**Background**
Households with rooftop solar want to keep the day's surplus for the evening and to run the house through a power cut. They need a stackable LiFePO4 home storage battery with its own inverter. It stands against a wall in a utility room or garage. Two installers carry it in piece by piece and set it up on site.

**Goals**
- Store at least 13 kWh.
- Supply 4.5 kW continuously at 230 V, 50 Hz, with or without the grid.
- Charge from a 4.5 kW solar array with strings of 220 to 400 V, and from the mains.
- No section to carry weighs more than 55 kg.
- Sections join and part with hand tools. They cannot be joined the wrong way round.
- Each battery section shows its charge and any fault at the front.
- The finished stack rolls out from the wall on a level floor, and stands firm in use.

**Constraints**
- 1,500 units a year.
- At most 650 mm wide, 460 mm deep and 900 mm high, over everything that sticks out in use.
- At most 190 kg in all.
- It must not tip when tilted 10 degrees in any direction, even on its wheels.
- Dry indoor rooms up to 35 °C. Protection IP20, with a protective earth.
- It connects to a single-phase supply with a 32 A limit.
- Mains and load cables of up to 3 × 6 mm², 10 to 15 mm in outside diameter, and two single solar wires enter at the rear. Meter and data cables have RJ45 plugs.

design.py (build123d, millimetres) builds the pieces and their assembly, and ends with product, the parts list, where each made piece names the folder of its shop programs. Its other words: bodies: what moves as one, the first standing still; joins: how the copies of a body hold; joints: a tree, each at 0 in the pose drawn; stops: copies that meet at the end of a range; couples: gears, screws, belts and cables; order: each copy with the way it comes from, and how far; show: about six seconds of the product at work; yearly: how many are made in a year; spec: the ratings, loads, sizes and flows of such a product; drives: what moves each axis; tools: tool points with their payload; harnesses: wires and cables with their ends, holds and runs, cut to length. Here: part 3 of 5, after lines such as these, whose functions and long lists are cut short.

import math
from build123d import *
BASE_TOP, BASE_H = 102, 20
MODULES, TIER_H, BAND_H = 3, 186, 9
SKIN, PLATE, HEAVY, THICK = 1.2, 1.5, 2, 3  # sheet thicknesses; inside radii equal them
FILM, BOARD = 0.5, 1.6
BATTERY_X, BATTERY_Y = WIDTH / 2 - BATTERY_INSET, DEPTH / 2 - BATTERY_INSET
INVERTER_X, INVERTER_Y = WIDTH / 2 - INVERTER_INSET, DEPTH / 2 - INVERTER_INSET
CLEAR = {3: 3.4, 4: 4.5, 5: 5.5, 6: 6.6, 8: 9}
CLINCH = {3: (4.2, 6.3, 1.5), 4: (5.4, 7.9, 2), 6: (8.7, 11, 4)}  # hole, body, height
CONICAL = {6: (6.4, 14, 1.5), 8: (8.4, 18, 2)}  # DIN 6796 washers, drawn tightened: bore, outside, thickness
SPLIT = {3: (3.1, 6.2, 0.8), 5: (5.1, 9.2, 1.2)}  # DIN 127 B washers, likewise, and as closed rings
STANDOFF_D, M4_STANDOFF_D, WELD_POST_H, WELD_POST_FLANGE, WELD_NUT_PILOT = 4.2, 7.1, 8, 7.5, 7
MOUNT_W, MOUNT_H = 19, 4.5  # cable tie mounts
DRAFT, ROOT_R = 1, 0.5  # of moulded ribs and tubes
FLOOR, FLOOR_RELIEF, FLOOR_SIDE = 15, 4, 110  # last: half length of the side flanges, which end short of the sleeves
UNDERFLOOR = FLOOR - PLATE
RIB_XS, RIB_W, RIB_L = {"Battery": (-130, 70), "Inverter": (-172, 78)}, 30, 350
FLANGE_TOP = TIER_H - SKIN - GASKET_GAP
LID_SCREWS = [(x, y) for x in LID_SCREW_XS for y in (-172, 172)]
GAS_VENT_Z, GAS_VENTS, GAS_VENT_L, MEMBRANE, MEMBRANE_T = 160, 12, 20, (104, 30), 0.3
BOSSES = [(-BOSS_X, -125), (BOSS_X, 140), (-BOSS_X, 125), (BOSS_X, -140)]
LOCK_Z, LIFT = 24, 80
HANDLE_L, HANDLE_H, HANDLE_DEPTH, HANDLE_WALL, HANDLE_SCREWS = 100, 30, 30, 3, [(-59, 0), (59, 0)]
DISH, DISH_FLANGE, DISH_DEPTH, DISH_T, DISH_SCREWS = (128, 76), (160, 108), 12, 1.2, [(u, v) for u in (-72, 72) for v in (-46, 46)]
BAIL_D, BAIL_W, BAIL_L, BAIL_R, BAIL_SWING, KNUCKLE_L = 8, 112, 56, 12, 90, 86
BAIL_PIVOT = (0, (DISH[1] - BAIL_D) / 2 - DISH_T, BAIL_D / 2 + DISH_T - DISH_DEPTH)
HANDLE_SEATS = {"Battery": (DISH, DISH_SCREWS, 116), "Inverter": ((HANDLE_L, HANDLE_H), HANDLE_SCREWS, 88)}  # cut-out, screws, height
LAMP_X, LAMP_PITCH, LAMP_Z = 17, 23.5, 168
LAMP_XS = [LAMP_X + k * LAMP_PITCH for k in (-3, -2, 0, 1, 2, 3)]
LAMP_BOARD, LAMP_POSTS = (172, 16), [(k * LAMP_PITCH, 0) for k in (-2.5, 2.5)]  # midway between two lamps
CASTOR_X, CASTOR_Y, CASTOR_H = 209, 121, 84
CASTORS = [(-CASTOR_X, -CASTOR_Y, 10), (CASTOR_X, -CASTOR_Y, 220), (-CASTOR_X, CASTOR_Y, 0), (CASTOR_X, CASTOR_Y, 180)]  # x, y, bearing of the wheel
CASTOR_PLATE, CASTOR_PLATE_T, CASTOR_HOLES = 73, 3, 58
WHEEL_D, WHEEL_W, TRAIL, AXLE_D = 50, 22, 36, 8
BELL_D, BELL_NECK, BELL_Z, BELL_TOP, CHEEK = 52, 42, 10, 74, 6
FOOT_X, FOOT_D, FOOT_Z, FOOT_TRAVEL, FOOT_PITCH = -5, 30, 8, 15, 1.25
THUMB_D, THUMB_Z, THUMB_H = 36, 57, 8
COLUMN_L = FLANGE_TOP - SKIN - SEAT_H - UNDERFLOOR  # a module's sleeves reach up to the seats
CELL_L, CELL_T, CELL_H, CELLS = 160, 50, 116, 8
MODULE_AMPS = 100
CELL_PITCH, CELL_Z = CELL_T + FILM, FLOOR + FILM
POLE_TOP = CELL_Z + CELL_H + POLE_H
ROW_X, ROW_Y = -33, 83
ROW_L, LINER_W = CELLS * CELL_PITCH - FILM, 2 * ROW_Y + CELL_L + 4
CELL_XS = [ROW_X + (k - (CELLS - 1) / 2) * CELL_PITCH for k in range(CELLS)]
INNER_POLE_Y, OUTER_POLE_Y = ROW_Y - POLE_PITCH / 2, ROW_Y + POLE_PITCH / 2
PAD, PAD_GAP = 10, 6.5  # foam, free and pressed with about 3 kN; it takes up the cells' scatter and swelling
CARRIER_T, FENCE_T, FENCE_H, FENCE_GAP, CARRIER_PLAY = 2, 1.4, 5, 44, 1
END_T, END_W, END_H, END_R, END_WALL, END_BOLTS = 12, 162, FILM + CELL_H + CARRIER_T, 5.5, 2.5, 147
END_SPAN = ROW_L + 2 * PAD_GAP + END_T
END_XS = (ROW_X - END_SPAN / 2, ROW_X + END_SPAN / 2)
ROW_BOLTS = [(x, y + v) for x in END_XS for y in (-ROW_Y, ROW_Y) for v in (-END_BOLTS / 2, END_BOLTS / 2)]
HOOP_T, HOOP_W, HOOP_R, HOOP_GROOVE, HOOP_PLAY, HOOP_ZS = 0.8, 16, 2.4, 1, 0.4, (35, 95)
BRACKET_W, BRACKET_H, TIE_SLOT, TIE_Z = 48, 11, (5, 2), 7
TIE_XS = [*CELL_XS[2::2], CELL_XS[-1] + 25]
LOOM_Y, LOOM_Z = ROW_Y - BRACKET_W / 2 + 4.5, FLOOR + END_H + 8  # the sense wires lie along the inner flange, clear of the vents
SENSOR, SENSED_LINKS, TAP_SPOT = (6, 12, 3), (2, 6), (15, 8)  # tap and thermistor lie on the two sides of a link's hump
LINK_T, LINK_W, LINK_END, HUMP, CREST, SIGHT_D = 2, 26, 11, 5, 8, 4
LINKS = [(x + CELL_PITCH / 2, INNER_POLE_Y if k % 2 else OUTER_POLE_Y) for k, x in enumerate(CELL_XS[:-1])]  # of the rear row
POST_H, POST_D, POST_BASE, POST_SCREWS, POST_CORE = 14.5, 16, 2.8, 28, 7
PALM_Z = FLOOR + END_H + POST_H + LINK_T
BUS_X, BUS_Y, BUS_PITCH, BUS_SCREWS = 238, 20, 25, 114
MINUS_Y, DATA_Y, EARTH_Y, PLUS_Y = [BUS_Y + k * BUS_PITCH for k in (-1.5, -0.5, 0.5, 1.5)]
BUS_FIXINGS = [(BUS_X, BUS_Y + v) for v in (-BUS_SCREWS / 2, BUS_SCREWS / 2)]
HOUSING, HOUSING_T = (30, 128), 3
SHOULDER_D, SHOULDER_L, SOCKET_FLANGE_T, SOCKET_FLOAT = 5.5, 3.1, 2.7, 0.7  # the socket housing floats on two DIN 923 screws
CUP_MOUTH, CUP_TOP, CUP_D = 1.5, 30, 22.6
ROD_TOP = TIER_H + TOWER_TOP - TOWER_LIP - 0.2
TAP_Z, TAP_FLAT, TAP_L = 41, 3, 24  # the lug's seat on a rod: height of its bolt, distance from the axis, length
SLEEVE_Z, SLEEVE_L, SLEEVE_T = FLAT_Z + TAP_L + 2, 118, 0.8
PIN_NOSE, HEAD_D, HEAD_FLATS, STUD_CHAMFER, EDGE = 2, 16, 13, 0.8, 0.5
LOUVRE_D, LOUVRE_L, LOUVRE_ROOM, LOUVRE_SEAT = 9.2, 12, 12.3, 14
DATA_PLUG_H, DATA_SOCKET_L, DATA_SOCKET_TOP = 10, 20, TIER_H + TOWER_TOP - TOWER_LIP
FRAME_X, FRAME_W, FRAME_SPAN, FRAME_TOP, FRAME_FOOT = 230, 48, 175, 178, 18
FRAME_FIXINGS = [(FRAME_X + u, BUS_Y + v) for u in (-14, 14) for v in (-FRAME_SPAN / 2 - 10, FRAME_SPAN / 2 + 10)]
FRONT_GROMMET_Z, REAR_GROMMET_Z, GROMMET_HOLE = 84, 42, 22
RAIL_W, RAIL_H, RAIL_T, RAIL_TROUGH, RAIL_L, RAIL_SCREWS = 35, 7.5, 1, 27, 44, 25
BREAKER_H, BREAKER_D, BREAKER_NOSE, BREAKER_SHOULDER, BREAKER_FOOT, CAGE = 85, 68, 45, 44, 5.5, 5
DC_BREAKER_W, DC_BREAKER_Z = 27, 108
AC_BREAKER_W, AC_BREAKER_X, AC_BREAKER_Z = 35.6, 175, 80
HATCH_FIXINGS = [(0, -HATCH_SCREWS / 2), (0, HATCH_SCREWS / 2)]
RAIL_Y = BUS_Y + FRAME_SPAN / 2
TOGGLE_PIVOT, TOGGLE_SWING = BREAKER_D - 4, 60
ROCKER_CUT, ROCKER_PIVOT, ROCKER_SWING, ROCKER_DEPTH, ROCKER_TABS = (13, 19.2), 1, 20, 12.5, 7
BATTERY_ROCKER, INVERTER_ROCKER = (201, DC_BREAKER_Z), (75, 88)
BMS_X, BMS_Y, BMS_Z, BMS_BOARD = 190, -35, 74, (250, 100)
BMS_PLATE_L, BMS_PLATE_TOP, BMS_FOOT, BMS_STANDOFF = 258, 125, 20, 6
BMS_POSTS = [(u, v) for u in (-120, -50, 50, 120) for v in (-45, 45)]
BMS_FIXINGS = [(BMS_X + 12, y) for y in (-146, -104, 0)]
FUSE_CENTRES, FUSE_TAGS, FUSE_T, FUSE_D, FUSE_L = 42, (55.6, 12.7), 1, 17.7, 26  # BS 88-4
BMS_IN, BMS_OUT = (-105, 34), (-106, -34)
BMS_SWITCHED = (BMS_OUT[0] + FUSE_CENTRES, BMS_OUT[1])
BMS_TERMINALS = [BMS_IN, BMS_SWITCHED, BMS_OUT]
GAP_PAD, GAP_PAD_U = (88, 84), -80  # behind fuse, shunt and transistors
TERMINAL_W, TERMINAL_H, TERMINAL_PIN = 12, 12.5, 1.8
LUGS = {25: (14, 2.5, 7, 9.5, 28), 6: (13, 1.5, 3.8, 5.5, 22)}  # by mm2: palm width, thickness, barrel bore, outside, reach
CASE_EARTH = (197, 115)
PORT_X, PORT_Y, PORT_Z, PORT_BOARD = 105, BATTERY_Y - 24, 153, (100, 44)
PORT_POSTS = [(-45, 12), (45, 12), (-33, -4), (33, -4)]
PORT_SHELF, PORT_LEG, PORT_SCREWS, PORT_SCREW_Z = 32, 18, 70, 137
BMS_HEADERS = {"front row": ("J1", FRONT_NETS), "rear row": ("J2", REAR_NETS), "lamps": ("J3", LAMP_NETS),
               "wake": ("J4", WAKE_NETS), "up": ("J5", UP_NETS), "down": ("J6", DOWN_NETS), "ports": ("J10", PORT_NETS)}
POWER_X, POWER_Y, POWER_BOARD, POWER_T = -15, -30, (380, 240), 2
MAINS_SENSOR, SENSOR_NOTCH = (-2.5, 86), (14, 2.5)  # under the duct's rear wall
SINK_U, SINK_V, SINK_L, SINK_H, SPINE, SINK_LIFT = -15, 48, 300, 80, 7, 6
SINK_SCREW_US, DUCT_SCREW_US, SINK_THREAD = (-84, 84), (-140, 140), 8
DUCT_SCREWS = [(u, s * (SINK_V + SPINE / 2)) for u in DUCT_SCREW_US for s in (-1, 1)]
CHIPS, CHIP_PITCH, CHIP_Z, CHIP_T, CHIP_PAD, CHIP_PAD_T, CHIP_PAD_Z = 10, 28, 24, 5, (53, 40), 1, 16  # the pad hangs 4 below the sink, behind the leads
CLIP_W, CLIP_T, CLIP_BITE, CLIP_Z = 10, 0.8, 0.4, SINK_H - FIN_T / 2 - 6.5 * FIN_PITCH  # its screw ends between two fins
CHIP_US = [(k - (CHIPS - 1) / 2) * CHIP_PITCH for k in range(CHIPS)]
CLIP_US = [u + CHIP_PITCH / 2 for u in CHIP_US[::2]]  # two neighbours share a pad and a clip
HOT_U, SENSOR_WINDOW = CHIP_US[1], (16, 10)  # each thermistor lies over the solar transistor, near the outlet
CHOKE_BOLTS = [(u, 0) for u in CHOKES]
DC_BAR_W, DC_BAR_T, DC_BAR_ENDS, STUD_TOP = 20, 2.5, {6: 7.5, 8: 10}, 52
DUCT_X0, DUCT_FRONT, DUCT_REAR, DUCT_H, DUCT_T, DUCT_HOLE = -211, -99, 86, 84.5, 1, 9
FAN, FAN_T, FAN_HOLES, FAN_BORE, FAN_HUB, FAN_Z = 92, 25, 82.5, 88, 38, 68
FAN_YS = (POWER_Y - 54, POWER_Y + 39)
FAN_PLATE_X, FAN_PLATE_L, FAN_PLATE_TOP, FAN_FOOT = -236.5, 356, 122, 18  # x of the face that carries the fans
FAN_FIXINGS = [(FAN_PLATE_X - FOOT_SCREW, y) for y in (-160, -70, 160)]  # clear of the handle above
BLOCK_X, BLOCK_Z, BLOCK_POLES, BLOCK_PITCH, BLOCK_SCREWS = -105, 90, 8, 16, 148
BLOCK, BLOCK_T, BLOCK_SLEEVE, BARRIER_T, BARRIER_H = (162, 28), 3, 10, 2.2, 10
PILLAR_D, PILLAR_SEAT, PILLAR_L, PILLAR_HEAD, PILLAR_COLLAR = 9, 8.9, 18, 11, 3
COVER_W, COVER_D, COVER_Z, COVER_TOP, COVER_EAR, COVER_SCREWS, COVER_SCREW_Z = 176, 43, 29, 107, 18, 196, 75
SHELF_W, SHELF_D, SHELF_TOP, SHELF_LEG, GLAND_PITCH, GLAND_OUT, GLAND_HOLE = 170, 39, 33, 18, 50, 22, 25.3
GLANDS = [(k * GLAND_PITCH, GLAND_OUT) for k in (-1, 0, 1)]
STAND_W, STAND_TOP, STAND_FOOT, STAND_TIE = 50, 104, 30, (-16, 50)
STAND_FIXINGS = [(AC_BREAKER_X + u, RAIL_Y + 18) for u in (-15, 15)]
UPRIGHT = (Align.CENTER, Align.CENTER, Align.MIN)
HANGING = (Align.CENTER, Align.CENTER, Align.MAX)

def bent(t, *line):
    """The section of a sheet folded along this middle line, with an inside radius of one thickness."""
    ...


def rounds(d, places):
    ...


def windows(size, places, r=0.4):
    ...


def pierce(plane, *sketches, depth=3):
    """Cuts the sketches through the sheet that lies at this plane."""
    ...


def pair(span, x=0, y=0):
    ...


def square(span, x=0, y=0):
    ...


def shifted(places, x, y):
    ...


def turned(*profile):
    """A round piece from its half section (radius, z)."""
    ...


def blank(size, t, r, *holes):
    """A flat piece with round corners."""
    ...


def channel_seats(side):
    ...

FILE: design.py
def make_air_duct():
    """A hood that lies on the heat sinks (z = 0) and reaches the fans."""
    front, rear, z, start = DUCT_FRONT - DUCT_T / 2, DUCT_REAR + DUCT_T / 2, DUCT_T / 2, DUCT_X0 - POWER_X - SINK_U
    with BuildPart() as duct:
        extrude(Plane.YZ.offset(start) * bent(DUCT_T, (front, -DUCT_H), (front, z), (rear, z), (rear, -DUCT_H)), amount=SINK_L / 2 - start, dir=(1, 0, 0))
        pierce(Plane.XY, rounds(CLEAR[3], DUCT_SCREWS), rounds(DUCT_HOLE, shifted(CHOKE_BOLTS[1:], -SINK_U, 0)))
        pierce(Plane.XY, windows(SENSOR_WINDOW, [(HOT_U, s * (SINK_V + SPINE / 2)) for s in (-1, 1)], 2))
        pierce(Plane.XZ.offset(-rear), windows((SENSOR_NOTCH[0], 2 * SENSOR_NOTCH[1]), [(MAINS_SENSOR[0] - SINK_U, -DUCT_H)], 1))
    return duct.part


def make_fan_plate():
    """A bulkhead: the fans blow through it into the room behind the left wall's slots."""
    x, z = -PLATE / 2, FLOOR + PLATE / 2
    with BuildPart() as plate:
        extrude(Plane.XZ * bent(PLATE, (x, FAN_PLATE_TOP), (x, z), (-FAN_FOOT, z)), amount=FAN_PLATE_L / 2, both=True)
        for y in FAN_YS:
            pierce(Plane.YZ, rounds(FAN_BORE, [(y, FAN_Z)]), rounds(CLEAR[5], square(FAN_HOLES, y, FAN_Z)))
        pierce(Plane.XY.offset(FLOOR), rounds(CLEAR[4], shifted(FAN_FIXINGS, -FAN_PLATE_X, 0)))
    return plate.part


def make_fan_frame():
    """Its outlet lies at z = 0."""
    with BuildPart() as frame:
        add(blank((FAN, FAN), FAN_T, 4, rounds(FAN_BORE, [(0, 0)]), rounds(4.3, square(FAN_HOLES))))
        Cylinder(FAN_HUB / 2, 3, align=UPRIGHT)
        Box(FAN_BORE + 1, 4, 3, align=UPRIGHT)
        Box(4, FAN_BORE + 1, 3, align=UPRIGHT)
        Cylinder(4, 16, align=UPRIGHT)  # bearing tube
    return frame.part


def make_fan_rotor():
    low, high = 3.2, FAN_T - 0.5
    with BuildPart() as rotor:
        with Locations((0, 0, (low + high) / 2)):
            with PolarLocations(FAN_BORE / 3, 7):
                Box(FAN_BORE / 3, 22, 1.2, rotation=(45, 0, 0))
            Cylinder(FAN_HUB / 2, high - low)
            Cylinder(FAN_BORE / 2 - 1, FAN_T, mode=Mode.INTERSECT)
        Cylinder(4.05, 16.1, align=UPRIGHT, mode=Mode.SUBTRACT)
    return rotor.part


def make_breaker_stand():
    y, z = -THICK / 2, FLOOR + THICK / 2
    with BuildPart() as stand:
        extrude(Plane.YZ * bent(THICK, (y, STAND_TOP), (y, z), (STAND_FOOT, z)), amount=STAND_W / 2, both=True)
        pierce(Plane.XZ, rounds(CLINCH[4][0], [(0, AC_BREAKER_Z + v) for v, _ in pair(RAIL_SCREWS)]))
        pierce(Plane.XZ, windows((TIE_SLOT[0], THICK), shifted([(0, -THICK), (0, THICK)], *STAND_TIE)))
        pierce(Plane.XY.offset(FLOOR), rounds(CLINCH[4][0], shifted(STAND_FIXINGS, -AC_BREAKER_X, -RAIL_Y)))
    return stand.part


def make_terminal_block():
    """Through the rear wall (z = 0): barriers outside, a sleeve round each pillar inside."""
    with BuildPart() as block:
        add(blank(BLOCK, BLOCK_T, 3, rounds(CLEAR[4], pair(BLOCK_SCREWS))))
        with BuildSketch(Plane.XY.offset(BLOCK_T)):
            with GridLocations(BLOCK_PITCH, 0, BLOCK_POLES + 1, 1):
                Rectangle(BARRIER_T, BLOCK[1] - 2)
        extrude(amount=BARRIER_H, taper=DRAFT)
        fillet([e for wire in block.faces().filter_by(Axis.Z).sort_by(Axis.Z)[1].inner_wires() if len(wire.edges()) > 1 for e in wire.edges()], 0.7)
        with GridLocations(BLOCK_PITCH, 0, BLOCK_POLES, 1):
            Cone(PILLAR_D / 2 + 2, PILLAR_D / 2 + 2.2, BLOCK_SLEEVE, align=HANGING)
            with Locations((0, 0, BLOCK_T)):
                Cylinder(PILLAR_SEAT / 2, BLOCK_SLEEVE + BLOCK_T, align=HANGING, mode=Mode.SUBTRACT)
    return block.part


def make_terminal_pillar():
    """Tapped M5 right through; the shank is knurled."""
    r, end = PILLAR_D / 2, PILLAR_COLLAR - PILLAR_L
    return turned((2.5, end), (r - EDGE, end), (r, end + EDGE), (r, 0), (PILLAR_HEAD / 2, 0), (PILLAR_HEAD / 2, PILLAR_COLLAR), (2.5, PILLAR_COLLAR))


def make_gland_shelf():
    with BuildPart() as shelf:
        extrude(Plane.YZ * bent(PLATE, (PLATE / 2, -SHELF_LEG), (PLATE / 2, -PLATE / 2), (SHELF_D, -PLATE / 2)), amount=SHELF_W / 2, both=True)
        pierce(Plane.XY, rounds(GLAND_HOLE, GLANDS))  # for M25 glands
    return shelf.part


def make_terminal_cover():
    """Of insulating sheet, so that it needs no earth."""
    side, face, ear, roof = (COVER_W - HEAVY) / 2, COVER_D - HEAVY / 2, COVER_W / 2 + COVER_EAR, COVER_TOP + 2 * HEAVY
    with BuildPart() as cover:
        hat = bent(HEAVY, (-ear, HEAVY / 2), (-side, HEAVY / 2), (-side, face), (side, face), (side, HEAVY / 2), (ear, HEAVY / 2))
        extrude(Plane.XY.offset(COVER_Z) * hat, amount=COVER_TOP - COVER_Z, dir=(0, 0, 1))
        extrude(Plane.YZ * bent(HEAVY, (face, COVER_TOP), (face, roof), (0.5, roof)), amount=COVER_W / 2 - 2 * HEAVY - 0.5, both=True)
        pierce(Plane.XZ, rounds(CLEAR[4], pair(COVER_SCREWS, 0, COVER_SCREW_Z)))
    return cover.part


def make_gland():
    """For a cable of 3 x 6 mm2; the solar one has a seal with two holes"""
    with BuildPart() as gland:
        add(turned((0, -9), (12.5, -9), (12.5, 0), (14.5, 0), (14.5, 22), (13, 28), (10.5, 30), (0, 30)))
        add(hexagon(30, 1, 6.2))
        add(hexagon(30, 8.5, 11))
        Hole(8.5)
    return gland.part


# Levelling castor: it stands on z = 0, and its wheel trails toward +x


def make_castor_plate():
    with BuildPart() as plate:
        with Locations((0, 0, CASTOR_H - CASTOR_PLATE_T)):
            add(blank((CASTOR_PLATE, CASTOR_PLATE), CASTOR_PLATE_T, 6, rounds(6.5, square(CASTOR_HOLES))))
        with Locations((0, 0, BELL_TOP)):
            Cylinder(20, CASTOR_H - BELL_TOP, align=UPRIGHT)  # ball race
            add(turned((0, 0), (5, 0), (5, -2), (7, -2), (7, -4), (0, -4)))  # king pin
    return plate.part


def make_castor_body():
    r, axle, half = BELL_D / 2, (TRAIL, WHEEL_D / 2), WHEEL_W / 2 + 0.5 + CHEEK
    with BuildPart() as body:
        add(turned((0, BELL_Z), (r, BELL_Z), (r, BELL_Z + 16), (BELL_NECK / 2, BELL_TOP), (0, BELL_TOP)))
        with BuildPart():  # the cheeks
            with BuildSketch(Plane.XZ) as side:
                Polygon((0, BELL_Z), (TRAIL + 21, BELL_Z), (r - 8, BELL_TOP - 7), (0, BELL_TOP - 7), align=None)
                fillet(side.vertices().sort_by(Axis.X)[-1], 8)
            extrude(amount=half, both=True)
        with Locations(Plane.XZ * Pos(axle)):
            Cylinder(WHEEL_D / 2 + 2, WHEEL_W + 1, mode=Mode.SUBTRACT)
        with Locations((FOOT_X, 0, BELL_Z)):
            Cylinder(FOOT_D / 2 + 1, 12, align=UPRIGHT, mode=Mode.SUBTRACT)  # the foot's room
            Cylinder(4.05, THUMB_Z + THUMB_H + 4 - BELL_Z, align=UPRIGHT, mode=Mode.SUBTRACT)
            add(hexagon(13.2, 0, THUMB_Z - BELL_Z), mode=Mode.SUBTRACT)
        with Locations((FOOT_X, 0, THUMB_Z - 0.1)):
            Cylinder(THUMB_D / 2 + 1, THUMB_H + 0.2, align=UPRIGHT, mode=Mode.SUBTRACT)  # the thumb wheel's window
        with Locations((0, 0, BELL_TOP)):
            add(turned((0, 0), (5.05, 0), (5.05, -1.9), (7.1, -1.9), (7.1, -4.1), (0, -4.1)), mode=Mode.SUBTRACT)
        pierce(Plane.XZ, rounds(AXLE_D, [axle]), depth=half)
    return body.part


def make_castor_axle():
    half, r = WHEEL_W / 2 + 0.5 + CHEEK, AXLE_D / 2
    return turned((0, -half - 2), (r, -half - 2), (r + 2.5, -half), (r, -half), (r, half), (r + 2.5, half), (r, half + 2), (0, half + 2))


def make_castor_wheel():
    with BuildPart() as wheel:
        Cylinder(WHEEL_D / 2, WHEEL_W)
        fillet(wheel.edges().filter_by(GeomType.CIRCLE), 2)
        Cylinder(7, WHEEL_W + 0.8)
        Hole(AXLE_D / 2 + 0.05)
    return wheel.part


def make_castor_thumb_wheel():
    """With the M8 spindle, which drives the foot down."""
    with BuildPart() as wheel:
        with BuildSketch(Plane.XY.offset(THUMB_Z)):
            Circle(THUMB_D / 2)
            with PolarLocations(THUMB_D / 2 + 1, 12):
                Circle(3, mode=Mode.SUBTRACT)
        extrude(amount=THUMB_H)
        with Locations((0, 0, FOOT_Z + 10)):
            Cylinder(4, THUMB_Z + THUMB_H - FOOT_Z - 7, align=UPRIGHT)
    return wheel.part


def make_castor_foot():
    """A rubber pad on a hexagon sleeve that slides in the body."""
    with BuildPart() as foot:
        add(turned((0, FOOT_Z), (FOOT_D / 2, FOOT_Z), (FOOT_D / 2, FOOT_Z + 7), (FOOT_D / 2 - 3, FOOT_Z + 10), (0, FOOT_Z + 10)))
        add(hexagon(13, FOOT_Z, THUMB_Z - FOOT_Z))
        with Locations((0, 0, THUMB_Z)):
            Hole(4, depth=THUMB_Z - FOOT_Z - 9)
    return foot.part


# Standard fasteners: a screw's head bears at z = 0


def hexagon(flats, z, height):
    with BuildPart() as part:
        with BuildSketch(Plane.XY.offset(z)):
            RegularPolygon(flats / 2, 6, major_radius=False)
        extrude(amount=height)
    return part.part


def shank(d, length):
    return turned((0, -length), (0.4 * d, -length), (d / 2, 0.1 * d - length), (d / 2, 0), (0, 0))


def cross_recess(d, z):
    with BuildPart() as recess:
        with Locations((0, 0, z)):
            Box(d, d / 4, 0.4 * d, align=HANGING)
            Box(d / 4, d, 0.4 * d, align=HANGING)
    return recess.part


def pan_screw(d, length):
    head, height = {3: (5.6, 2.4), 4: (8, 3.1), 5: (9.5, 3.7)}[d]
    with BuildPart() as screw:
        add(shank(d, length))
        add(turned((0, 0), (head / 2, 0), (head / 2, 0.45 * height), (0.3 * head, height), (0, height)))
        add(cross_recess(d, height), mode=Mode.SUBTRACT)
    return screw.part


def make_rim_screw():
    with BuildPart() as screw:
        add(shank(3, 6))
        add(turned((0, -2.8), (2.8, 0), (0, 0)))
        add(cross_recess(2.6, 0), mode=Mode.SUBTRACT)
    return screw.part


def button_screw(length):
    with BuildPart() as screw:
        add(shank(5, length))
        add(turned((0, 0), (4.75, 0), (4.75, 0.4), (3.8, 1.7), (1.9, 2.75), (0, 2.75)))
        add(hexagon(3, 0.8, 2), mode=Mode.SUBTRACT)
    return screw.part

def cap_screw(d, length):
    head, key = {4: (7, 3), 6: (10, 5)}[d]
    with BuildPart() as bolt:
        add(shank(d, length))
        Cylinder(head / 2, d, align=UPRIGHT)
        add(hexagon(key, 0.45 * d, d), mode=Mode.SUBTRACT)
    return bolt.part


def make_shoulder_screw():
    head, height = 8.5, 2.4
    with BuildPart() as screw:
        add(shank(4, SHOULDER_L + 6))
        Cylinder(SHOULDER_D / 2, SHOULDER_L, align=HANGING)
        Cylinder(head / 2, height, align=UPRIGHT)
        with Locations((0, 0, height)):
            Box(head, 1.2, height / 2, align=HANGING, mode=Mode.SUBTRACT)
    return screw.part


def make_terminal_bolt():
    with BuildPart() as bolt:
        add(shank(6, 14))
        add(hexagon(10, 0, 4))
    return bolt.part


def flange_bolt(length):
    with BuildPart() as bolt:
        add(shank(6, length))
        add(hexagon(10, 0, 6.6))
        Cylinder(7.1, 1.1, align=UPRIGHT)
    return bolt.part


def make_castor_stud():
    return turned((0, 0), (3, 0), (3, 11.4), (2.4, 12), (0, 12))


def nut(d, flats, height, flange=0):
    with BuildPart() as part:
        add(hexagon(flats, 0, height))
        if flange:
            Cylinder(flange / 2, 1.1, align=UPRIGHT)
        Hole(d / 2)
    return part.part


def clinch_nut(d):
    hole, body, height = CLINCH[d]
    return turned((d / 2, -0.9), (hole / 2, -0.9), (hole / 2, 0), (body / 2, 0), (body / 2, height), (d / 2, height))


def make_weld_nut():
    with BuildPart() as part:
        add(hexagon(9, 0, 3.3))
        Cylinder(WELD_NUT_PILOT / 2 - 0.05, 0.7, align=HANGING)
        Hole(2.5)
    return part.part


def make_weld_post():
    return turned((0, 0), (WELD_POST_FLANGE / 2, 0), (WELD_POST_FLANGE / 2, 0.8), (3, 0.8), (3, WELD_POST_H), (1.5, WELD_POST_H), (1.5, 2), (0, 2))


# Where each copy stands, what holds it, and when it goes in

UP, DOWN, LEFT, RIGHT, FRONT, REAR = (0, 0, 1), (0, 0, -1), (-1, 0, 0), (1, 0, 0), (0, -1, 0), (0, 1, 0)
OVERHEAD = (0, 0, 220)  # out through the open top of a case
ACROSS = {UP: RIGHT, DOWN: RIGHT, LEFT: FRONT, RIGHT: REAR, FRONT: RIGHT, REAR: LEFT}
SIDES = {"left": -1, "right": 1}
DATA_COLOURS = ["yellow", "green", "black", "brown", "white", "blue"]
places, bodies, joins, joints, couples, stops, drives, mates, harnesses = {}, {}, [], [], [], [], [], [], []


def at(x, y, z, facing=UP, turn=0):
    """A place whose z faces that way; on a wall its y points up."""
    return Plane((x, y, z), x_dir=ACROSS[facing], z_dir=facing).location * Rot(0, 0, turn)


def spread(place, points, z=0, facing=UP):
    return [place * at(x, y, z, facing) for x, y in points]


def level(points, z, facing=UP):
    return spread(Location(), points, z, facing)


def heading(place, way=UP):
    return (place * Pos(way)).position - place.position


class Unit:
    """A sub-assembly that is built aside, step by step."""

    def __init__(self, name, body, origin=Location()):
        self.name, self.body, self.origin, self.steps = name, body, origin, []

    def aside(self, name, place=Location()):
        return Unit(f"{self.name} {name}", self.body, self.origin * place)

    def point(self, *place):
        return (self.origin * Pos(*place)).position

    def copy(self, piece, place, body=None):
        places.setdefault(piece, []).append(self.origin * place)
        name = f"{piece}-{len(places[piece])}"
        bodies.setdefault(body or self.body, []).append(name)
        return name

    def step(self, names, *path, **how):
        """path: the moves that take the copies from their place outward."""
        if path and self.steps:
            how["path"] = [heading(self.origin, move) for move in path]
        self.steps.append({"put": names, **how})

    def put(self, piece, *where, travel=20, path=None, join=None, body=None):
        """One step: like copies that come along their own z, or along path. join: how, and to which copies."""
        names = [self.copy(piece, place, body) for place in where]
        self.step(names, *(path or [heading(where[0]) * travel]))
        if join:
            joins.extend([name, other, join[0]] for name in names for other in join[1:])
        return names[0] if len(names) == 1 else names

    def wind(self, piece, place, *onto):
        name = self.copy(piece, place)
        self.step([name], in_place="wound")
        joins.extend([name, under, "glue"] for under in onto)  # varnish
        return name

    def take(self, unit, *path):
        first = not self.steps
        self.steps.append({"group": unit.name, "steps": unit.steps})
        self.step(["@" + unit.name], *(() if first else path))

    def joint(self, name, kind, place, axis, on=None, **more):
        """The joint moves the body of the same name."""
        place = self.origin * place
        joints.append({"name": name, "type": kind, "on": on or self.body, "moves": name, "at": place.position, "axis": heading(place, axis), **more})
        return name

    def device(self, name, fixed, moving, place, way):
        """A bought unit of two parts."""
        both = [self.copy(fixed, place), self.copy(moving, place, name)]
        self.step(both, heading(place, way))
        return both


def castor(base, n, x, y, bearing):
    unit = base.aside(f"castor {n}", Pos(x, y))
    swivel, wheel, thumb, foot = (f"{part} {n}" for part in ("swivel", "wheel", "thumb wheel", "foot"))
    swung = Rot(0, 0, bearing)
    axle, spindle = swung * at(TRAIL, 0, WHEEL_D / 2, REAR), swung * Pos(FOOT_X, 0)
    screw = [unit.copy("Castor foot", spindle, foot), unit.copy("Castor thumb wheel", spindle, thumb)]
    parts = [unit.copy("Castor plate", Location()), unit.copy("Castor body", swung, swivel), unit.copy("Castor axle", axle, swivel), unit.copy("Castor wheel", axle, wheel)]
    base.step(parts + screw, (0, 0, -40))
    for u, v in square(CASTOR_HOLES):
        base.put("Flange nut M6", at(x + u, y + v, CASTOR_H - CASTOR_PLATE_T, DOWN), path=[(0, 0, -7.5), (2 * u, 2 * v, 0), (0, 0, -CASTOR_H)])
    unit.joint(swivel, "hinge", Pos(0, 0, BELL_TOP), UP)
    unit.joint(wheel, "hinge", axle, UP, on=swivel)
    unit.joint(thumb, "hinge", spindle * Pos(0, 0, THUMB_Z), UP, on=swivel)
    unit.joint(foot, "slide", spindle * Pos(0, 0, THUMB_Z - 10), DOWN, on=swivel, range=[0, FOOT_TRAVEL])
    couples.append({"follows": foot, "drive": thumb, "ratio": FOOT_PITCH / 360, "between": screw})


def fit_bosses(unit, z):
    for piece, side in (("Locating boss", 1), ("Relieved boss", -1)):
        unit.put(piece, *level([(x, y) for x, y in BOSSES if x * side > 0], z))


def build_base():
    base = Unit("base", "base")
    tray = base.put("Base tray", at(0, 0, BASE_TOP))
    for side, name, piece in ((-1, "front channel", "Base channel"), (1, "rear channel", "Rear base channel")):
        beam = base.aside(name, Pos(0, side * CASTOR_Y, CASTOR_H))
        channel = beam.put(piece, Location(), join=("weld", tray))  # spot welds
        beam.put("Base boss seat", *level(channel_seats(side), HEAVY), join=("weld", channel, tray))  # laser welds
        beam.put("Castor stud", *level(square(CASTOR_HOLES, -CASTOR_X) + square(CASTOR_HOLES, CASTOR_X), HEAVY, DOWN), travel=-30, join=("press", channel))
        base.take(beam, (0, 0, -40))
    for n, stance in enumerate(CASTORS, 1):
        castor(base, n, *stance)
    base.put("Pin shield", at(BUS_X, BUS_Y, BASE_TOP), join=("glue", tray))
    fit_bosses(base, BASE_TOP)
    return base, tray


def side_wall(half_width, x):
    """The outer face of the side wall on the side of x."""
    return at(math.copysign(half_width, x), 0, 0, RIGHT if x > 0 else LEFT)


def lock_place(half_width, x, y):
    return Pos(0, y, LOCK_Z) * side_wall(half_width, x)


def weld_case(tier, kind, half_width):
    """Wall and floor take their clinch nuts and standoffs before they are welded; these are listed afterwards"""
    shell, (_, screws, z) = tier.put(f"{kind} wall", Location()), HANDLE_SEATS[kind]
    pan_floor = tier.put(f"{kind} floor", Location(), travel=-40, join=("weld", shell))  # spot welds
    tier.put(f"{kind} rib", *[Pos(x, 0) for x in RIB_XS[kind]], travel=-40, join=("weld", pan_floor))  # spot welds
    for side, x in SIDES.items():
        seat = tier.aside(f"{side} doubler", side_wall(half_width, x) * at(0, z, -SKIN, DOWN))
        plate = seat.put(f"{kind} doubler", Location(), join=("weld", shell))  # spot welds
        seat.put("Clinch nut M4", *level(screws, HEAVY), join=("press", plate))
        tier.take(seat, (-60 * x, 0, 0), OVERHEAD)
    for x, y in BOSSES:
        tier.put("Weld nut M5", lock_place(half_width, x, y) * at(0, 0, -SKIN, DOWN), join=("weld", shell))  # projection welds
    sleeves = [at(x, y, UNDERFLOOR, turn=180 * (x < 0)) for x, y in BOSSES]  # laser welds, with a pin through nut and side hole
    if kind == "Inverter":
        tier.put("Inverter boss sleeve", *sleeves, travel=-60, join=("weld", pan_floor))
    else:
        for n, place in enumerate(sleeves, 1):
            column = tier.aside(f"column {n}", place)
            sleeve = column.put("Battery boss sleeve", Location(), join=("weld", pan_floor))
            column.put("Battery boss seat", Pos(0, 0, COLUMN_L), join=("weld", sleeve, shell))
            tier.take(column, (0, 0, -TIER_H - FLOOR))
    tier.put("Clinch nut M4", *level(BUS_FIXINGS, FLOOR), path=[(0, 0, 10), (-40, 0, 0), OVERHEAD], join=("press", pan_floor))
    return shell, pan_floor


def handle_places(kind, half_width):
    return {side: Pos(0, 0, HANDLE_SEATS[kind][2]) * side_wall(half_width, x) for side, x in SIDES.items()}


def fit_pockets(tier):
    for seat in handle_places("Inverter", INVERTER_X).values():
        tier.put("Handle", seat, travel=50)
        tier.put("Screw M4x12", *spread(seat, HANDLE_SCREWS, HANDLE_WALL))


def fit_bails(tier):
    for side, seat in handle_places("Battery", BATTERY_X).items():
        name = f"{tier.name} {side} handle"
        both = tier.device(name, "Handle dish", "Handle bail", seat, (0, 0, 40))
        tier.put("Screw M4x8", *spread(seat, DISH_SCREWS, DISH_T))
        tier.joint(name, "hinge", seat * Pos(BAIL_PIVOT), LEFT, range=[0, BAIL_SWING], holds_by="hand")
        stops.extend({"joint": name, "at": angle, "between": both} for angle in (0, BAIL_SWING))


def fit_plug(tier):
    housing = tier.put("Plug housing", at(BUS_X, BUS_Y, UNDERFLOOR - HOUSING_T), travel=-50)
    tier.put("Screw M4x8", *level(BUS_FIXINGS, UNDERFLOOR - HOUSING_T, DOWN))
    plug = tier.put("Data plug", at(BUS_X, DATA_Y, CUP_TOP), travel=25, join=("glue", housing))  # potted
    return leads(plug, tier.point(BUS_X, DATA_Y, CUP_TOP + DATA_PLUG_H), UP)


def fit_rocker(tier, shell, place):
    name = f"{tier.name} switch"
    both = tier.device(name, "Rocker housing", "Rocker", place, (0, 0, 40))
    joins.append([both[0], shell, "snap"])
    tier.joint(name, "hinge", place * Pos(0, 0, ROCKER_PIVOT), RIGHT, range=[0, ROCKER_SWING], holds_by=both)
    tabs = [(tier.origin * place * Pos(0, v, -ROCKER_DEPTH - 1)).position for v in (0, ROCKER_TABS)]
    return {"on": both[0], "by": "spade 4.8", "at": (tabs[0] + tabs[1]) / 2, "pins": {"1": tabs[0], "2": tabs[1]}, "out": heading(place, DOWN)}


def fit_breaker(unit, kind, carrier, t, seat):
    """seat: the face of the carrier, t thick, that the rail lies on."""
    name, place = f"{unit.body} breaker", seat * Pos(0, 0, RAIL_H)
    unit.put("Clinch nut M4", *spread(seat, pair(RAIL_SCREWS), -t, DOWN), join=("press", carrier))
    unit.put("Breaker rail", seat)
    unit.put("Screw M4x8", *spread(seat, pair(RAIL_SCREWS), RAIL_T))
    both = unit.device(name, f"{kind} breaker", f"{kind} breaker toggle", place, (60, 0, 0))
    unit.joint(name, "hinge", place * Pos(0, 0, TOGGLE_PIVOT), RIGHT, range=[0, TOGGLE_SWING], holds_by=both)
    return both[0], place


def cover_breaker(tier, kind, hatch):
    tier.put(f"{kind} breaker cover", hatch)
    tier.put("Screw M4x8", *spread(hatch, HATCH_FIXINGS, SKIN))


def cages(tier, name, switch, place, **more):
    """The two clamps of a breaker's pole."""
    mouths = {way: tier.origin * place * at(0, s * (BREAKER_H / 2 - CAGE), BREAKER_SHOULDER / 2, (0, s, 0)) for way, s in (("in", 1), ("out", -1))}
    return {f"{name} {way}": {"on": switch, "by": "ferrule", "at": mouth.position, "out": heading(mouth), **more} for way, mouth in mouths.items()}


def tighten(unit, place, size=6, **way):
    """A joint that carries current: the conical washer keeps its pressure as the metal settles."""
    unit.put(f"Conical washer M{size}", place, **way)
    unit.put("Terminal bolt" if size == 6 else "Flange nut M8", place * Pos(0, 0, CONICAL[size][2]), **way)


def sprung_screws(unit, size, length, seats, **way):
    unit.put(f"Spring washer M{size}", *seats, **way)
    unit.put(f"Screw M{size}x{length}", *[seat * Pos(0, 0, SPLIT[size][2]) for seat in seats], **way)


def fit_lug(unit, mm2, place, way_out=OVERHEAD):
    path = [heading(place) * 40, way_out]
    name = unit.put(f"Lug {mm2} mm2 M6", place, path=path)
    tighten(unit, place * Pos(0, 0, LUGS[mm2][1]), path=path)
    return lug_end(unit, name, mm2, place)


def fit_post(unit, name, seat):
    post = unit.aside(name, seat)
    post.put("Terminal post", Location(), join=("overmould", post.put("Insert M6", Location())))
    unit.take(post, OVERHEAD)
    unit.put("Shoulder screw", *spread(seat, pair(POST_SCREWS), SHOULDER_L))


def lug_end(unit, name, mm2, place, stud=6):
    _, _, _, d, reach = LUGS[mm2]
    mouth = unit.origin * place * Pos(reach, 0, d / 2 + 0.1)
    return {"on": name, "drawn": name, "by": f"ring M{stud}", "at": mouth.position, "out": heading(mouth, RIGHT), "after": name}


def lead(unit, ends, net, wire, amps, start, length, *way, **cover):
    """One heavy wire, bent by hand. way: points that it is led along, then its far end, which is closed last."""
    end = way[-1]
    harnesses.append({
        "name": f"{unit.name} {net}", "after": ends[start]["after"], "ends": {name: ends[name] for name in (start, end)},
        "runs": [run(unit, start, length, *way, dressed=True, **cover)],
        "wires": [[net, f"{start}.1", f"{end}.1", wire, amps]],
    })


def leads(name, place, out, row=RIGHT):
    """Where a bought unit's own wires leave it."""
    return {"on": name, "by": "lead", "at": place, "out": out, "row": row, "pitch": 1.1}


def taped(unit, onto, place, along):
    return {"by": "tape", "on": onto, "at": unit.point(place), "along": along}


def mounted(unit, onto, place, bundle, lift=20):
    """Sticks a tie mount on; a bundle of that diameter is tied across it, along the place's x."""
    mount = unit.put("Tie mount", place, path=[heading(place) * lift, OVERHEAD], join=("glue", onto))
    middle = unit.origin * place * Pos(0, 0, MOUNT_H + bundle / 2)
    return {"tie": mount, "at": middle.position, "along": heading(middle, RIGHT)}


def run(unit, *via, **more):
    """via: ends and holds in turn, each followed by the free length to the next and the points that it is led along."""
    return {"via": [unit.point(item) if isinstance(item, tuple) else item for item in via], **more}


def bracket_tie(tier, x, y):
    return {"tie": f"Top bracket-{len(places['Top bracket']) - (y < 0)}", "at": tier.point(x, y, LOOM_Z), "along": RIGHT}


def sense_loom(tier, side, bars, sensors, header):
    """A tap welded to each bar of a row and the thermistors' leads, tied along the top bracket. bars: copy, x and y of the tap, by potential."""
    y, over, nets = side * LOOM_Y, LOOM_Z + 7, BMS_HEADERS["front row" if side < 0 else "rear row"][1]
    holds = {f"tie {n}": bracket_tie(tier, x, y) for n, x in enumerate(TIE_XS, 1)}
    ends, wires, ties = {"BMS": header}, [], list(holds)
    runs = [run(tier, a, round(x1 - x0) + 1, b, cover="tape") for a, b, x0, x1 in zip(ties, ties[1:], TIE_XS, TIE_XS[1:])]
    runs.append(run(tier, ties[-1], 43, (BMS_X + 3, y, LOOM_Z), "BMS"))

    def branch(name, x, v):
        """Over the flange, between two vents if it must cross the trough, and on to the next tie."""
        tie, tie_x = next((tie, tie_x) for tie, tie_x in zip(ties, TIE_XS) if tie_x > x + 25)
        gap_x = min((u + CELL_PITCH / 2 for u in CELL_XS), key=lambda u: abs(u - x)) * 0.7 + x * 0.3
        way = [(gap_x, side * (ROW_Y + BRACKET_W / 2), over), (gap_x + 4, side * (LOOM_Y + 10), over - 3)] if abs(v) > ROW_Y else [(x + 5, side * (LOOM_Y - 5), over)]
        length = Polyline((x, v, POLE_TOP), *way, (tie_x, y, LOOM_Z)).length
        runs.append(run(tier, name, 5 * math.ceil(length / 5), *way, tie))

    for net, (bar, x, v) in zip(nets, bars):
        ends[net] = {"on": bar, "by": "weld", "at": tier.point(x, v, POLE_TOP + LINK_T), "out": (0, math.copysign(1, side * ROW_Y - v), 1)}
        wires.append([net, f"BMS.{nets.index(net) + 1}", f"{net}.1", "AWG24 " + {"C0": "black", "B+": "red"}.get(net, "white"), 0.1])
        branch(net, x, v)
    for pin, (sensor, x, v) in zip((len(nets) - 3, len(nets) - 1), sensors):
        net = nets[pin - 1]
        ends[net] = leads(sensor, tier.point(x, v - side * SENSOR[1] / 2, POLE_TOP + LINK_T + SENSOR[2] / 2), (0, -side, 0))
        wires += [[nets[pin - 1 + k], f"BMS.{pin + k}", f"{net}.{k + 1}", "AWG26 black", 0.001] for k in (0, 1)]
        branch(net, x, v)
    harnesses.append({"name": f"{tier.name} {'front' if side < 0 else 'rear'} taps", "after": tier.steps[-1]["put"][0], "ends": ends, "holds": holds, "runs": runs, "wires": wires})


def signal_lead(name, after, ends, nets, size, colours, runs, amps=0.04, **more):
    """Pin for pin between two ends."""
    a, b = ends
    wires = [[net, f"{a}.{pin}", f"{b}.{pin}", f"{size} {colour}", amps] for pin, (net, colour) in enumerate(zip(nets, colours), 1) if net]
    harnesses.append({"name": name, "after": after, "ends": ends, "runs": runs, "wires": wires, **more})


def to_bms(tier, ends, name, far, colours, *runs, size="AWG26", **more):
    after = tier.steps[-1]["put"][0]
    signal_lead(f"{tier.name} {name}", after, {"BMS": ends[name], far: ends[far]}, BMS_HEADERS[name][1], size, colours, runs, **more)


def wire_lamps(tier, ends):
    """Over the front row, and tied outside its top bracket."""
    y = -ROW_Y - BRACKET_W / 2 - 2
    to_bms(tier, ends, "lamps", "lamp board", ["red"] + ["grey"] * len(LAMP_XS),
           run(tier, "lamp board", 110, (128, -160, 166), (146, -120, 150), "tie", cover="sleeve"),
           run(tier, "tie", 48, (BMS_X, y - 1, LOOM_Z), "BMS", cover="sleeve"), holds={"tie": bracket_tie(tier, TIE_XS[-1], y)})


def wire_signals(tier, ends):
    """Wake switch and both data inserts go to the management board before the cells go in."""
    to_bms(tier, ends, "wake", "switch", ["orange"] * 2, run(tier, "switch", 70, "BMS", cover="twisted"), size="AWG24")
    to_bms(tier, ends, "up", "socket", DATA_COLOURS, run(tier, "socket", 85, (232, DATA_Y, 164), (207, 2, 146), "BMS", cover="twisted"))
    to_bms(tier, ends, "down", "plug", DATA_COLOURS, run(tier, "plug", 105, (234, 10, 92), (222, 24, 112), "BMS", cover="twisted"))


def fit_ports(tier, ends):
    """The board overhangs the rear row, so it goes in after the cells."""
    unit, seat, wall_face = tier.aside("ports"), Pos(PORT_X, PORT_Y, PORT_Z), at(PORT_X, BATTERY_Y, PORT_SCREW_Z, REAR)
    bracket = unit.put("Port bracket", Pos(PORT_X, BATTERY_Y - SKIN, PORT_Z - BMS_STANDOFF))
    unit.put("Clinch nut M4", *spread(wall_face, pair(PORT_SCREWS), -SKIN - PLATE, DOWN), travel=40, join=("press", bracket))
    unit.put("Standoff M3x6", *spread(seat, PORT_POSTS, -BMS_STANDOFF), travel=-20, join=("press", bracket))
    ends["port board"] = {"board": unit.put("Port board", seat), "ref": "J1"}
    unit.put("Screw M3x6", *spread(seat, PORT_POSTS, BOARD))
    tier.take(unit, (0, -8, 0), (0, 0, 12), (0, -12, 0), (0, 0, TIER_H))
    tier.put("Screw M4x8", *spread(wall_face, pair(PORT_SCREWS)))
    tie = mounted(tier, f"End plate-{len(places['End plate'])}", at(END_XS[1] + END_T / 2, 142, 122, RIGHT, -90), 4.5, lift=5)
    to_bms(tier, ends, "ports", "port board", ["red", "black"] + ["white"] * 6, run(tier, "port board", 65, (182, 145, 154), "tie", cover="sleeve"),
           run(tier, "tie", 95, (196, 134, 80), "BMS", cover="sleeve"), holds={"tie": tie})


def build_row(tier, side):
    """Eight cells with their poles alternating; the front row ends in minus, the rear row in plus. A hoist lowers it by its end plates' hollows."""
    row, y, top = tier.aside("front row" if side < 0 else "rear row"), side * ROW_Y, FLOOR + END_H
    along, middle = [(60, 0, 0)], CELL_Z + CELL_H / 2
    plate = row.put("End plate", at(END_XS[0], y, FLOOR, turn=180))
    row.put("End pad", at(ROW_X - ROW_L / 2 - PAD, y, middle, RIGHT), join=("glue", plate))
    poles = []  # in the order that the links join them, from the bridge to the terminal
    for k, x in enumerate(CELL_XS):
        place = at(x, y, CELL_Z, turn=-90 if k % 2 else 90)
        cell, *both = [row.copy(piece, place) for piece in ("Cell", "Cell minus pole", "Cell plus pole")]
        poles += both[::side]
        joins.extend([pole, cell, "stake"] for pole in both)
        row.step([cell, *both], *along)
        row.put("Separator" if x < CELL_XS[-1] else "End pad", at(x + CELL_T / 2, y, middle, RIGHT), join=("glue", cell))
    row.put("End plate", at(END_XS[1], y, FLOOR), path=along)
    for z in HOOP_ZS:
        row.step([row.copy("Hoop", at(ROW_X, y, z, turn=90 - 90 * side))], in_place="wound")
    row.put("Link carrier", at(ROW_X, y, top - CARRIER_T, turn=90 - 90 * side))
    row.put("Top bracket", at(ROW_X, y, top))
    row.put("Screw M4x12", *level(pair(END_SPAN, ROW_X, y), top + PLATE))
    for name, x in zip(SIDES, END_XS):
        fit_post(row, f"{name} post", at(x, side * INNER_POLE_Y, top, turn=90))
    bar = row.put("Terminal bar", at(CELL_XS[0], side * INNER_POLE_Y, POLE_TOP, turn=180), join=("weld", poles[0]))
    sensors, (along_link, inward) = [], TAP_SPOT
    bars = [(bar, CELL_XS[0] + 8, -INNER_POLE_Y - inward)] if side < 0 else []
    for k, (x, out) in enumerate(LINKS):  # laser welds
        v = side * out
        bar = row.put("Cell link", at(x, v, POLE_TOP), join=("weld", *poles[2 * k + 1:2 * k + 3]))
        bars.append((bar, x - along_link, v + math.copysign(inward, y - v)))
        if k in SENSED_LINKS:
            sensors.append((row.put("Thermistor", at(x + along_link, v, POLE_TOP + LINK_T), join=("glue", bar)), x + along_link, v))
    bar = row.put("Terminal bar", at(CELL_XS[-1], side * INNER_POLE_Y, POLE_TOP), join=("weld", poles[-1]))
    bars += [(bar, CELL_XS[-1] - u, side * (INNER_POLE_Y + inward)) for u in ((8,) if side < 0 else (8, 2))]  # on plus, a second wire feeds the board
    tier.take(row, (0, 0, TIER_H))
    return bars, sensors


def fit_bus(tier):
    """The frame with the breaker, then the three rods between plug and socket housing."""
    portal = tier.aside("bus frame")
    frame = portal.put("Bus frame", Pos(FRAME_X, BUS_Y))
    portal.put("Clinch nut M4", *level(FRAME_FIXINGS, FLOOR + HEAVY), join=("press", frame))
    portal.put("Standoff M4x10", *level(BUS_FIXINGS, FRAME_TOP, DOWN), travel=-20, join=("press", frame))  # their flush heads seat the shoulder screws
    portal.put("Grommet", at(FRAME_X, RAIL_Y - FRAME_SPAN, FRONT_GROMMET_Z, REAR), at(FRAME_X, RAIL_Y - HEAVY, REAR_GROMMET_Z, REAR))
    switch, place = fit_breaker(portal, "DC", frame, HEAVY, at(FRAME_X, RAIL_Y, DC_BREAKER_Z, REAR))
    tier.take(portal, (0, -14, 0), (0, 0, 5), (0, -15, 0), (0, 0, TIER_H))
    tier.put("Screw M4x8", *level(FRAME_FIXINGS, UNDERFLOOR, DOWN))
    ends = {"plug": fit_plug(tier)} | cages(tier, "breaker", switch, place, after=switch)
    for name, piece, y, mm2 in (("minus rod", "Bus rod", MINUS_Y, 25), ("earth rod", "Earth rod", EARTH_Y, 6), ("plus rod", "Bus rod", PLUS_Y, 25)):
        pole = tier.put(piece, Pos(BUS_X, y), travel=ROD_TOP)
        if y != EARTH_Y:
            tier.put(f"{name.capitalize()} sleeve", Pos(BUS_X, y, SLEEVE_Z), travel=ROD_TOP, join=("glue", pole))
            tier.put("Pin tip", Pos(BUS_X, y), travel=-20, join=("glue", pole))
        tier.put("Contact band", at(BUS_X, y, ROD_TOP - LOUVRE_SEAT), join=("snap", pole))
        ends[name] = fit_lug(tier, mm2, at(BUS_X - TAP_FLAT, y, TAP_Z, LEFT, 180 if y == PLUS_Y else 45))
    socket = tier.aside("socket")
    housing = socket.put("Socket housing", at(BUS_X, BUS_Y, FRAME_TOP))
    insert = socket.put("Data socket", at(BUS_X, DATA_Y, DATA_SOCKET_TOP), travel=-40, join=("glue", housing))  # potted
    ends["socket"] = leads(insert, tier.point(BUS_X, DATA_Y, DATA_SOCKET_TOP - DATA_SOCKET_L), DOWN)
    tier.take(socket, (0, 0, 50))
    tier.put("Shoulder screw", *level(BUS_FIXINGS, FRAME_TOP + SHOULDER_L))
    return ends


def fit_bms(tier):
    unit, seat = tier.aside("BMS"), at(BMS_X + BMS_STANDOFF, BMS_Y, BMS_Z, RIGHT)
    top = BOARD + TERMINAL_H
    plate = unit.put("BMS plate", Pos(BMS_X, BMS_Y))
    unit.put("Clinch nut M4", *level(BMS_FIXINGS, FLOOR + HEAVY), join=("press", plate))
    unit.put("Standoff M3x6", *spread(seat, BMS_POSTS, -BMS_STANDOFF), travel=-20, join=("press", plate))
    unit.put("Gap pad", seat * Pos(GAP_PAD_U, 0, HEAVY - BMS_STANDOFF), join=("glue", plate))  # adhesive back
    board = unit.put("BMS board", seat)
    unit.put("Board terminal", *spread(seat, BMS_TERMINALS, BOARD), join=("solder", board))
    unit.put("Screw M3x6", *spread(seat, BMS_POSTS, BOARD))
    unit.put("Fuse", seat * Pos(BMS_OUT[0] + FUSE_CENTRES / 2, BMS_OUT[1], top))
    tighten(unit, seat * Pos(*BMS_SWITCHED, top + FUSE_T))
    ends = {"BMS in": fit_lug(unit, 25, seat * at(*BMS_IN, top, turn=80)), "BMS out": fit_lug(unit, 25, seat * at(*BMS_OUT, top + FUSE_T, turn=80))}
    tier.take(unit, (5, 0, 0), (0, 0, TIER_H))  # this way stays free when the cells are in and capped
    tier.put("Screw M4x8", *level(BMS_FIXINGS, UNDERFLOOR, DOWN))
    return ends | {name: {"board": board, "ref": ref} for name, (ref, _) in BMS_HEADERS.items()}


def build_battery(n):
    tier = Unit(f"battery {n}", f"battery {n}", Pos(0, 0, BASE_TOP + (n - 1) * TIER_H))
    shell, pan_floor = weld_case(tier, "Battery", BATTERY_X)
    lamps = at(LAMP_X, SKIN - BATTERY_Y, LAMP_Z, REAR)
    tier.put("Weld post", *spread(lamps, LAMP_POSTS), join=("weld", shell))  # stud welds
    for x, y in LID_SCREWS:
        tier.put("Clinch nut M4", at(x, y, FLANGE_TOP - SKIN, DOWN), path=[(0, 0, -5), (-x / 4, -y / 4, 0), OVERHEAD], join=("press", shell))
    tier.put("Clinch nut M6", *level([*ROW_BOLTS, CASE_EARTH], UNDERFLOOR, DOWN), join=("press", pan_floor))
    hatch = at(FRAME_X, BATTERY_Y, DC_BREAKER_Z, REAR)
    tier.put("Clinch nut M4", *spread(hatch, HATCH_FIXINGS, -SKIN, DOWN), join=("press", shell))
    tier.put("Vent membrane", at(0, BATTERY_Y, GAS_VENT_Z, REAR), join=("glue", shell))  # lets gas and the buzzer's sound out, and keeps what is poked in off the links
    shade = tier.put("Lamp hood", lamps)
    tier.put("Light pipe", *[at(x, -BATTERY_Y, LAMP_Z, FRONT) for x in LAMP_XS], join=("glue", shade))
    lamp_board = tier.put("Lamp board", at(LAMP_X, SKIN - BATTERY_Y + WELD_POST_H + BOARD, LAMP_Z, FRONT), travel=-20)
    tier.put("Screw M3x6", *spread(lamps, LAMP_POSTS, WELD_POST_H + BOARD))
    ends = fit_bus(tier)
    ends["case"] = fit_lug(tier, 6, at(*CASE_EARTH, FLOOR, turn=-65), way_out=(-40, 0, TIER_H))
    ends["lamp board"] = {"board": lamp_board, "ref": "J1"}
    ends |= fit_bms(tier)
    ends["switch"] = fit_rocker(tier, shell, at(BATTERY_ROCKER[0], BATTERY_Y, BATTERY_ROCKER[1], REAR))
    wire_signals(tier, ends)
    tier.put("Floor liner", at(ROW_X, 0, FLOOR), travel=TIER_H, join=("glue", pan_floor))
    (front_bars, rear_bars), sensors = zip(*[build_row(tier, side) for side in (-1, 1)])
    tier.put("Row bolt", *level(ROW_BOLTS, FLOOR + END_H), travel=TIER_H)
    tier.put("Row bridge", at(END_XS[0], -INNER_POLE_Y, PALM_Z, turn=90), travel=60)
    for y in (-INNER_POLE_Y, INNER_POLE_Y):
        tighten(tier, Pos(END_XS[0], y, PALM_Z + DC_BAR_T), travel=60)
    sense_loom(tier, -1, front_bars[::-1], sensors[0], ends["front row"])
    sense_loom(tier, 1, rear_bars, sensors[1], ends["rear row"])
    wire_lamps(tier, ends)
    fit_ports(tier, ends)
    for name, side in (("plus", 1), ("minus", -1)):
        palm = Pos(END_XS[1], side * INNER_POLE_Y, PALM_Z)
        ends[f"cells {name}"] = fit_lug(tier, 25, palm * Rot(0, 0, 90 * side))
        tier.put(f"{name.capitalize()} cap", palm, join=("snap", (rear_bars if side > 0 else front_bars)[-1][0]))
    lead(tier, ends, "B+", "25 mm2 red silicone", MODULE_AMPS, "breaker in", 119, (200, 132, 178), "cells plus")
    lead(tier, ends, "P+", "25 mm2 red silicone", MODULE_AMPS, "breaker out", 65, (FRAME_X, 112, 39), "plus rod")
    lead(tier, ends, "P-", "25 mm2 black silicone", MODULE_AMPS, "minus rod", 121, (FRAME_X - 1, RAIL_Y - FRAME_SPAN, FRONT_GROMMET_Z), (222, -106, 94), "BMS out")
    lead(tier, ends, "B-", "25 mm2 black silicone", MODULE_AMPS, "BMS in", 95, (211, -126, 154), (197, -109, 160), (183, -87, 157), "cells minus")
    lead(tier, ends, "PE", "6 mm2 green-yellow flex", 0, "earth rod", 153, (228, 9, 70), (219, 13, 85), (214, 32, 87), (214, 55, 70), (215, 67, 48), (214, 73, 26), "case")
    cover_breaker(tier, "DC", hatch)
    fit_bails(tier)
    tier.put("Lid gasket", at(0, 0, FLANGE_TOP), travel=40, join=("glue", shell))
    for size, points in ((4, LID_SCREWS), (6, BOSSES)):
        tier.put(f"Shim ring M{size}", *level(points, FLANGE_TOP))
    cover = tier.aside("lid")
    lid = cover.put("Battery lid", at(0, 0, TIER_H))
    cover.put("Top liner", at(ROW_X, 0, TIER_H - SKIN, DOWN), join=("glue", lid))
    tier.take(cover, (0, 0, 50))
    tier.put("Screw M4x8", *level(LID_SCREWS, TIER_H))
    fit_bosses(tier, TIER_H)
    return tier, lid


def build_sink(stage, side, chips, board):
    """Its brass feet carry it clear of the live copper, and earth it; gives the end of its thermistor's leads."""
    unit = stage.aside("front sink" if side < 0 else "rear sink", at(SINK_U, side * SINK_V, POWER_T + SINK_LIFT, turn=90 - 90 * side))
    sink, seats = unit.put("Front heat sink" if side < 0 else "Heat sink", Location()), [at(u, 0, 0, FRONT) for u in CLIP_US]
    unit.put("Sink foot", *level([(u, SPINE / 2) for u in SINK_SCREW_US], 0, DOWN))
    unit.put("Sink pad", *[seat * Pos(0, CHIP_PAD_Z) for seat in seats], join=("glue", sink))  # heat-conducting adhesive; grease under the transistor
    names = [unit.copy(piece, at(side * u, -CHIP_PAD_T, CHIP_Z, FRONT)) for piece, u in zip(chips, CHIP_US)]
    unit.step(names, (0, -20, 0))
    joins.extend([name, board, "solder"] for name in names)
    unit.put("Chip clip", *[seat * Pos(0, CLIP_Z) for seat in seats])
    unit.put("Screw M3x6", *[seat * Pos(0, CLIP_Z, CLIP_T) for seat in seats])
    hot = at(side * HOT_U, SPINE / 2, SINK_H, turn=90)
    sensor = unit.put("Thermistor", hot, join=("glue", sink))
    stage.take(unit, (0, 0, 100))
    return leads(sensor, (unit.origin * hot).position + (0, -SENSOR[0] / 2, SENSOR[2] - 0.7), FRONT)
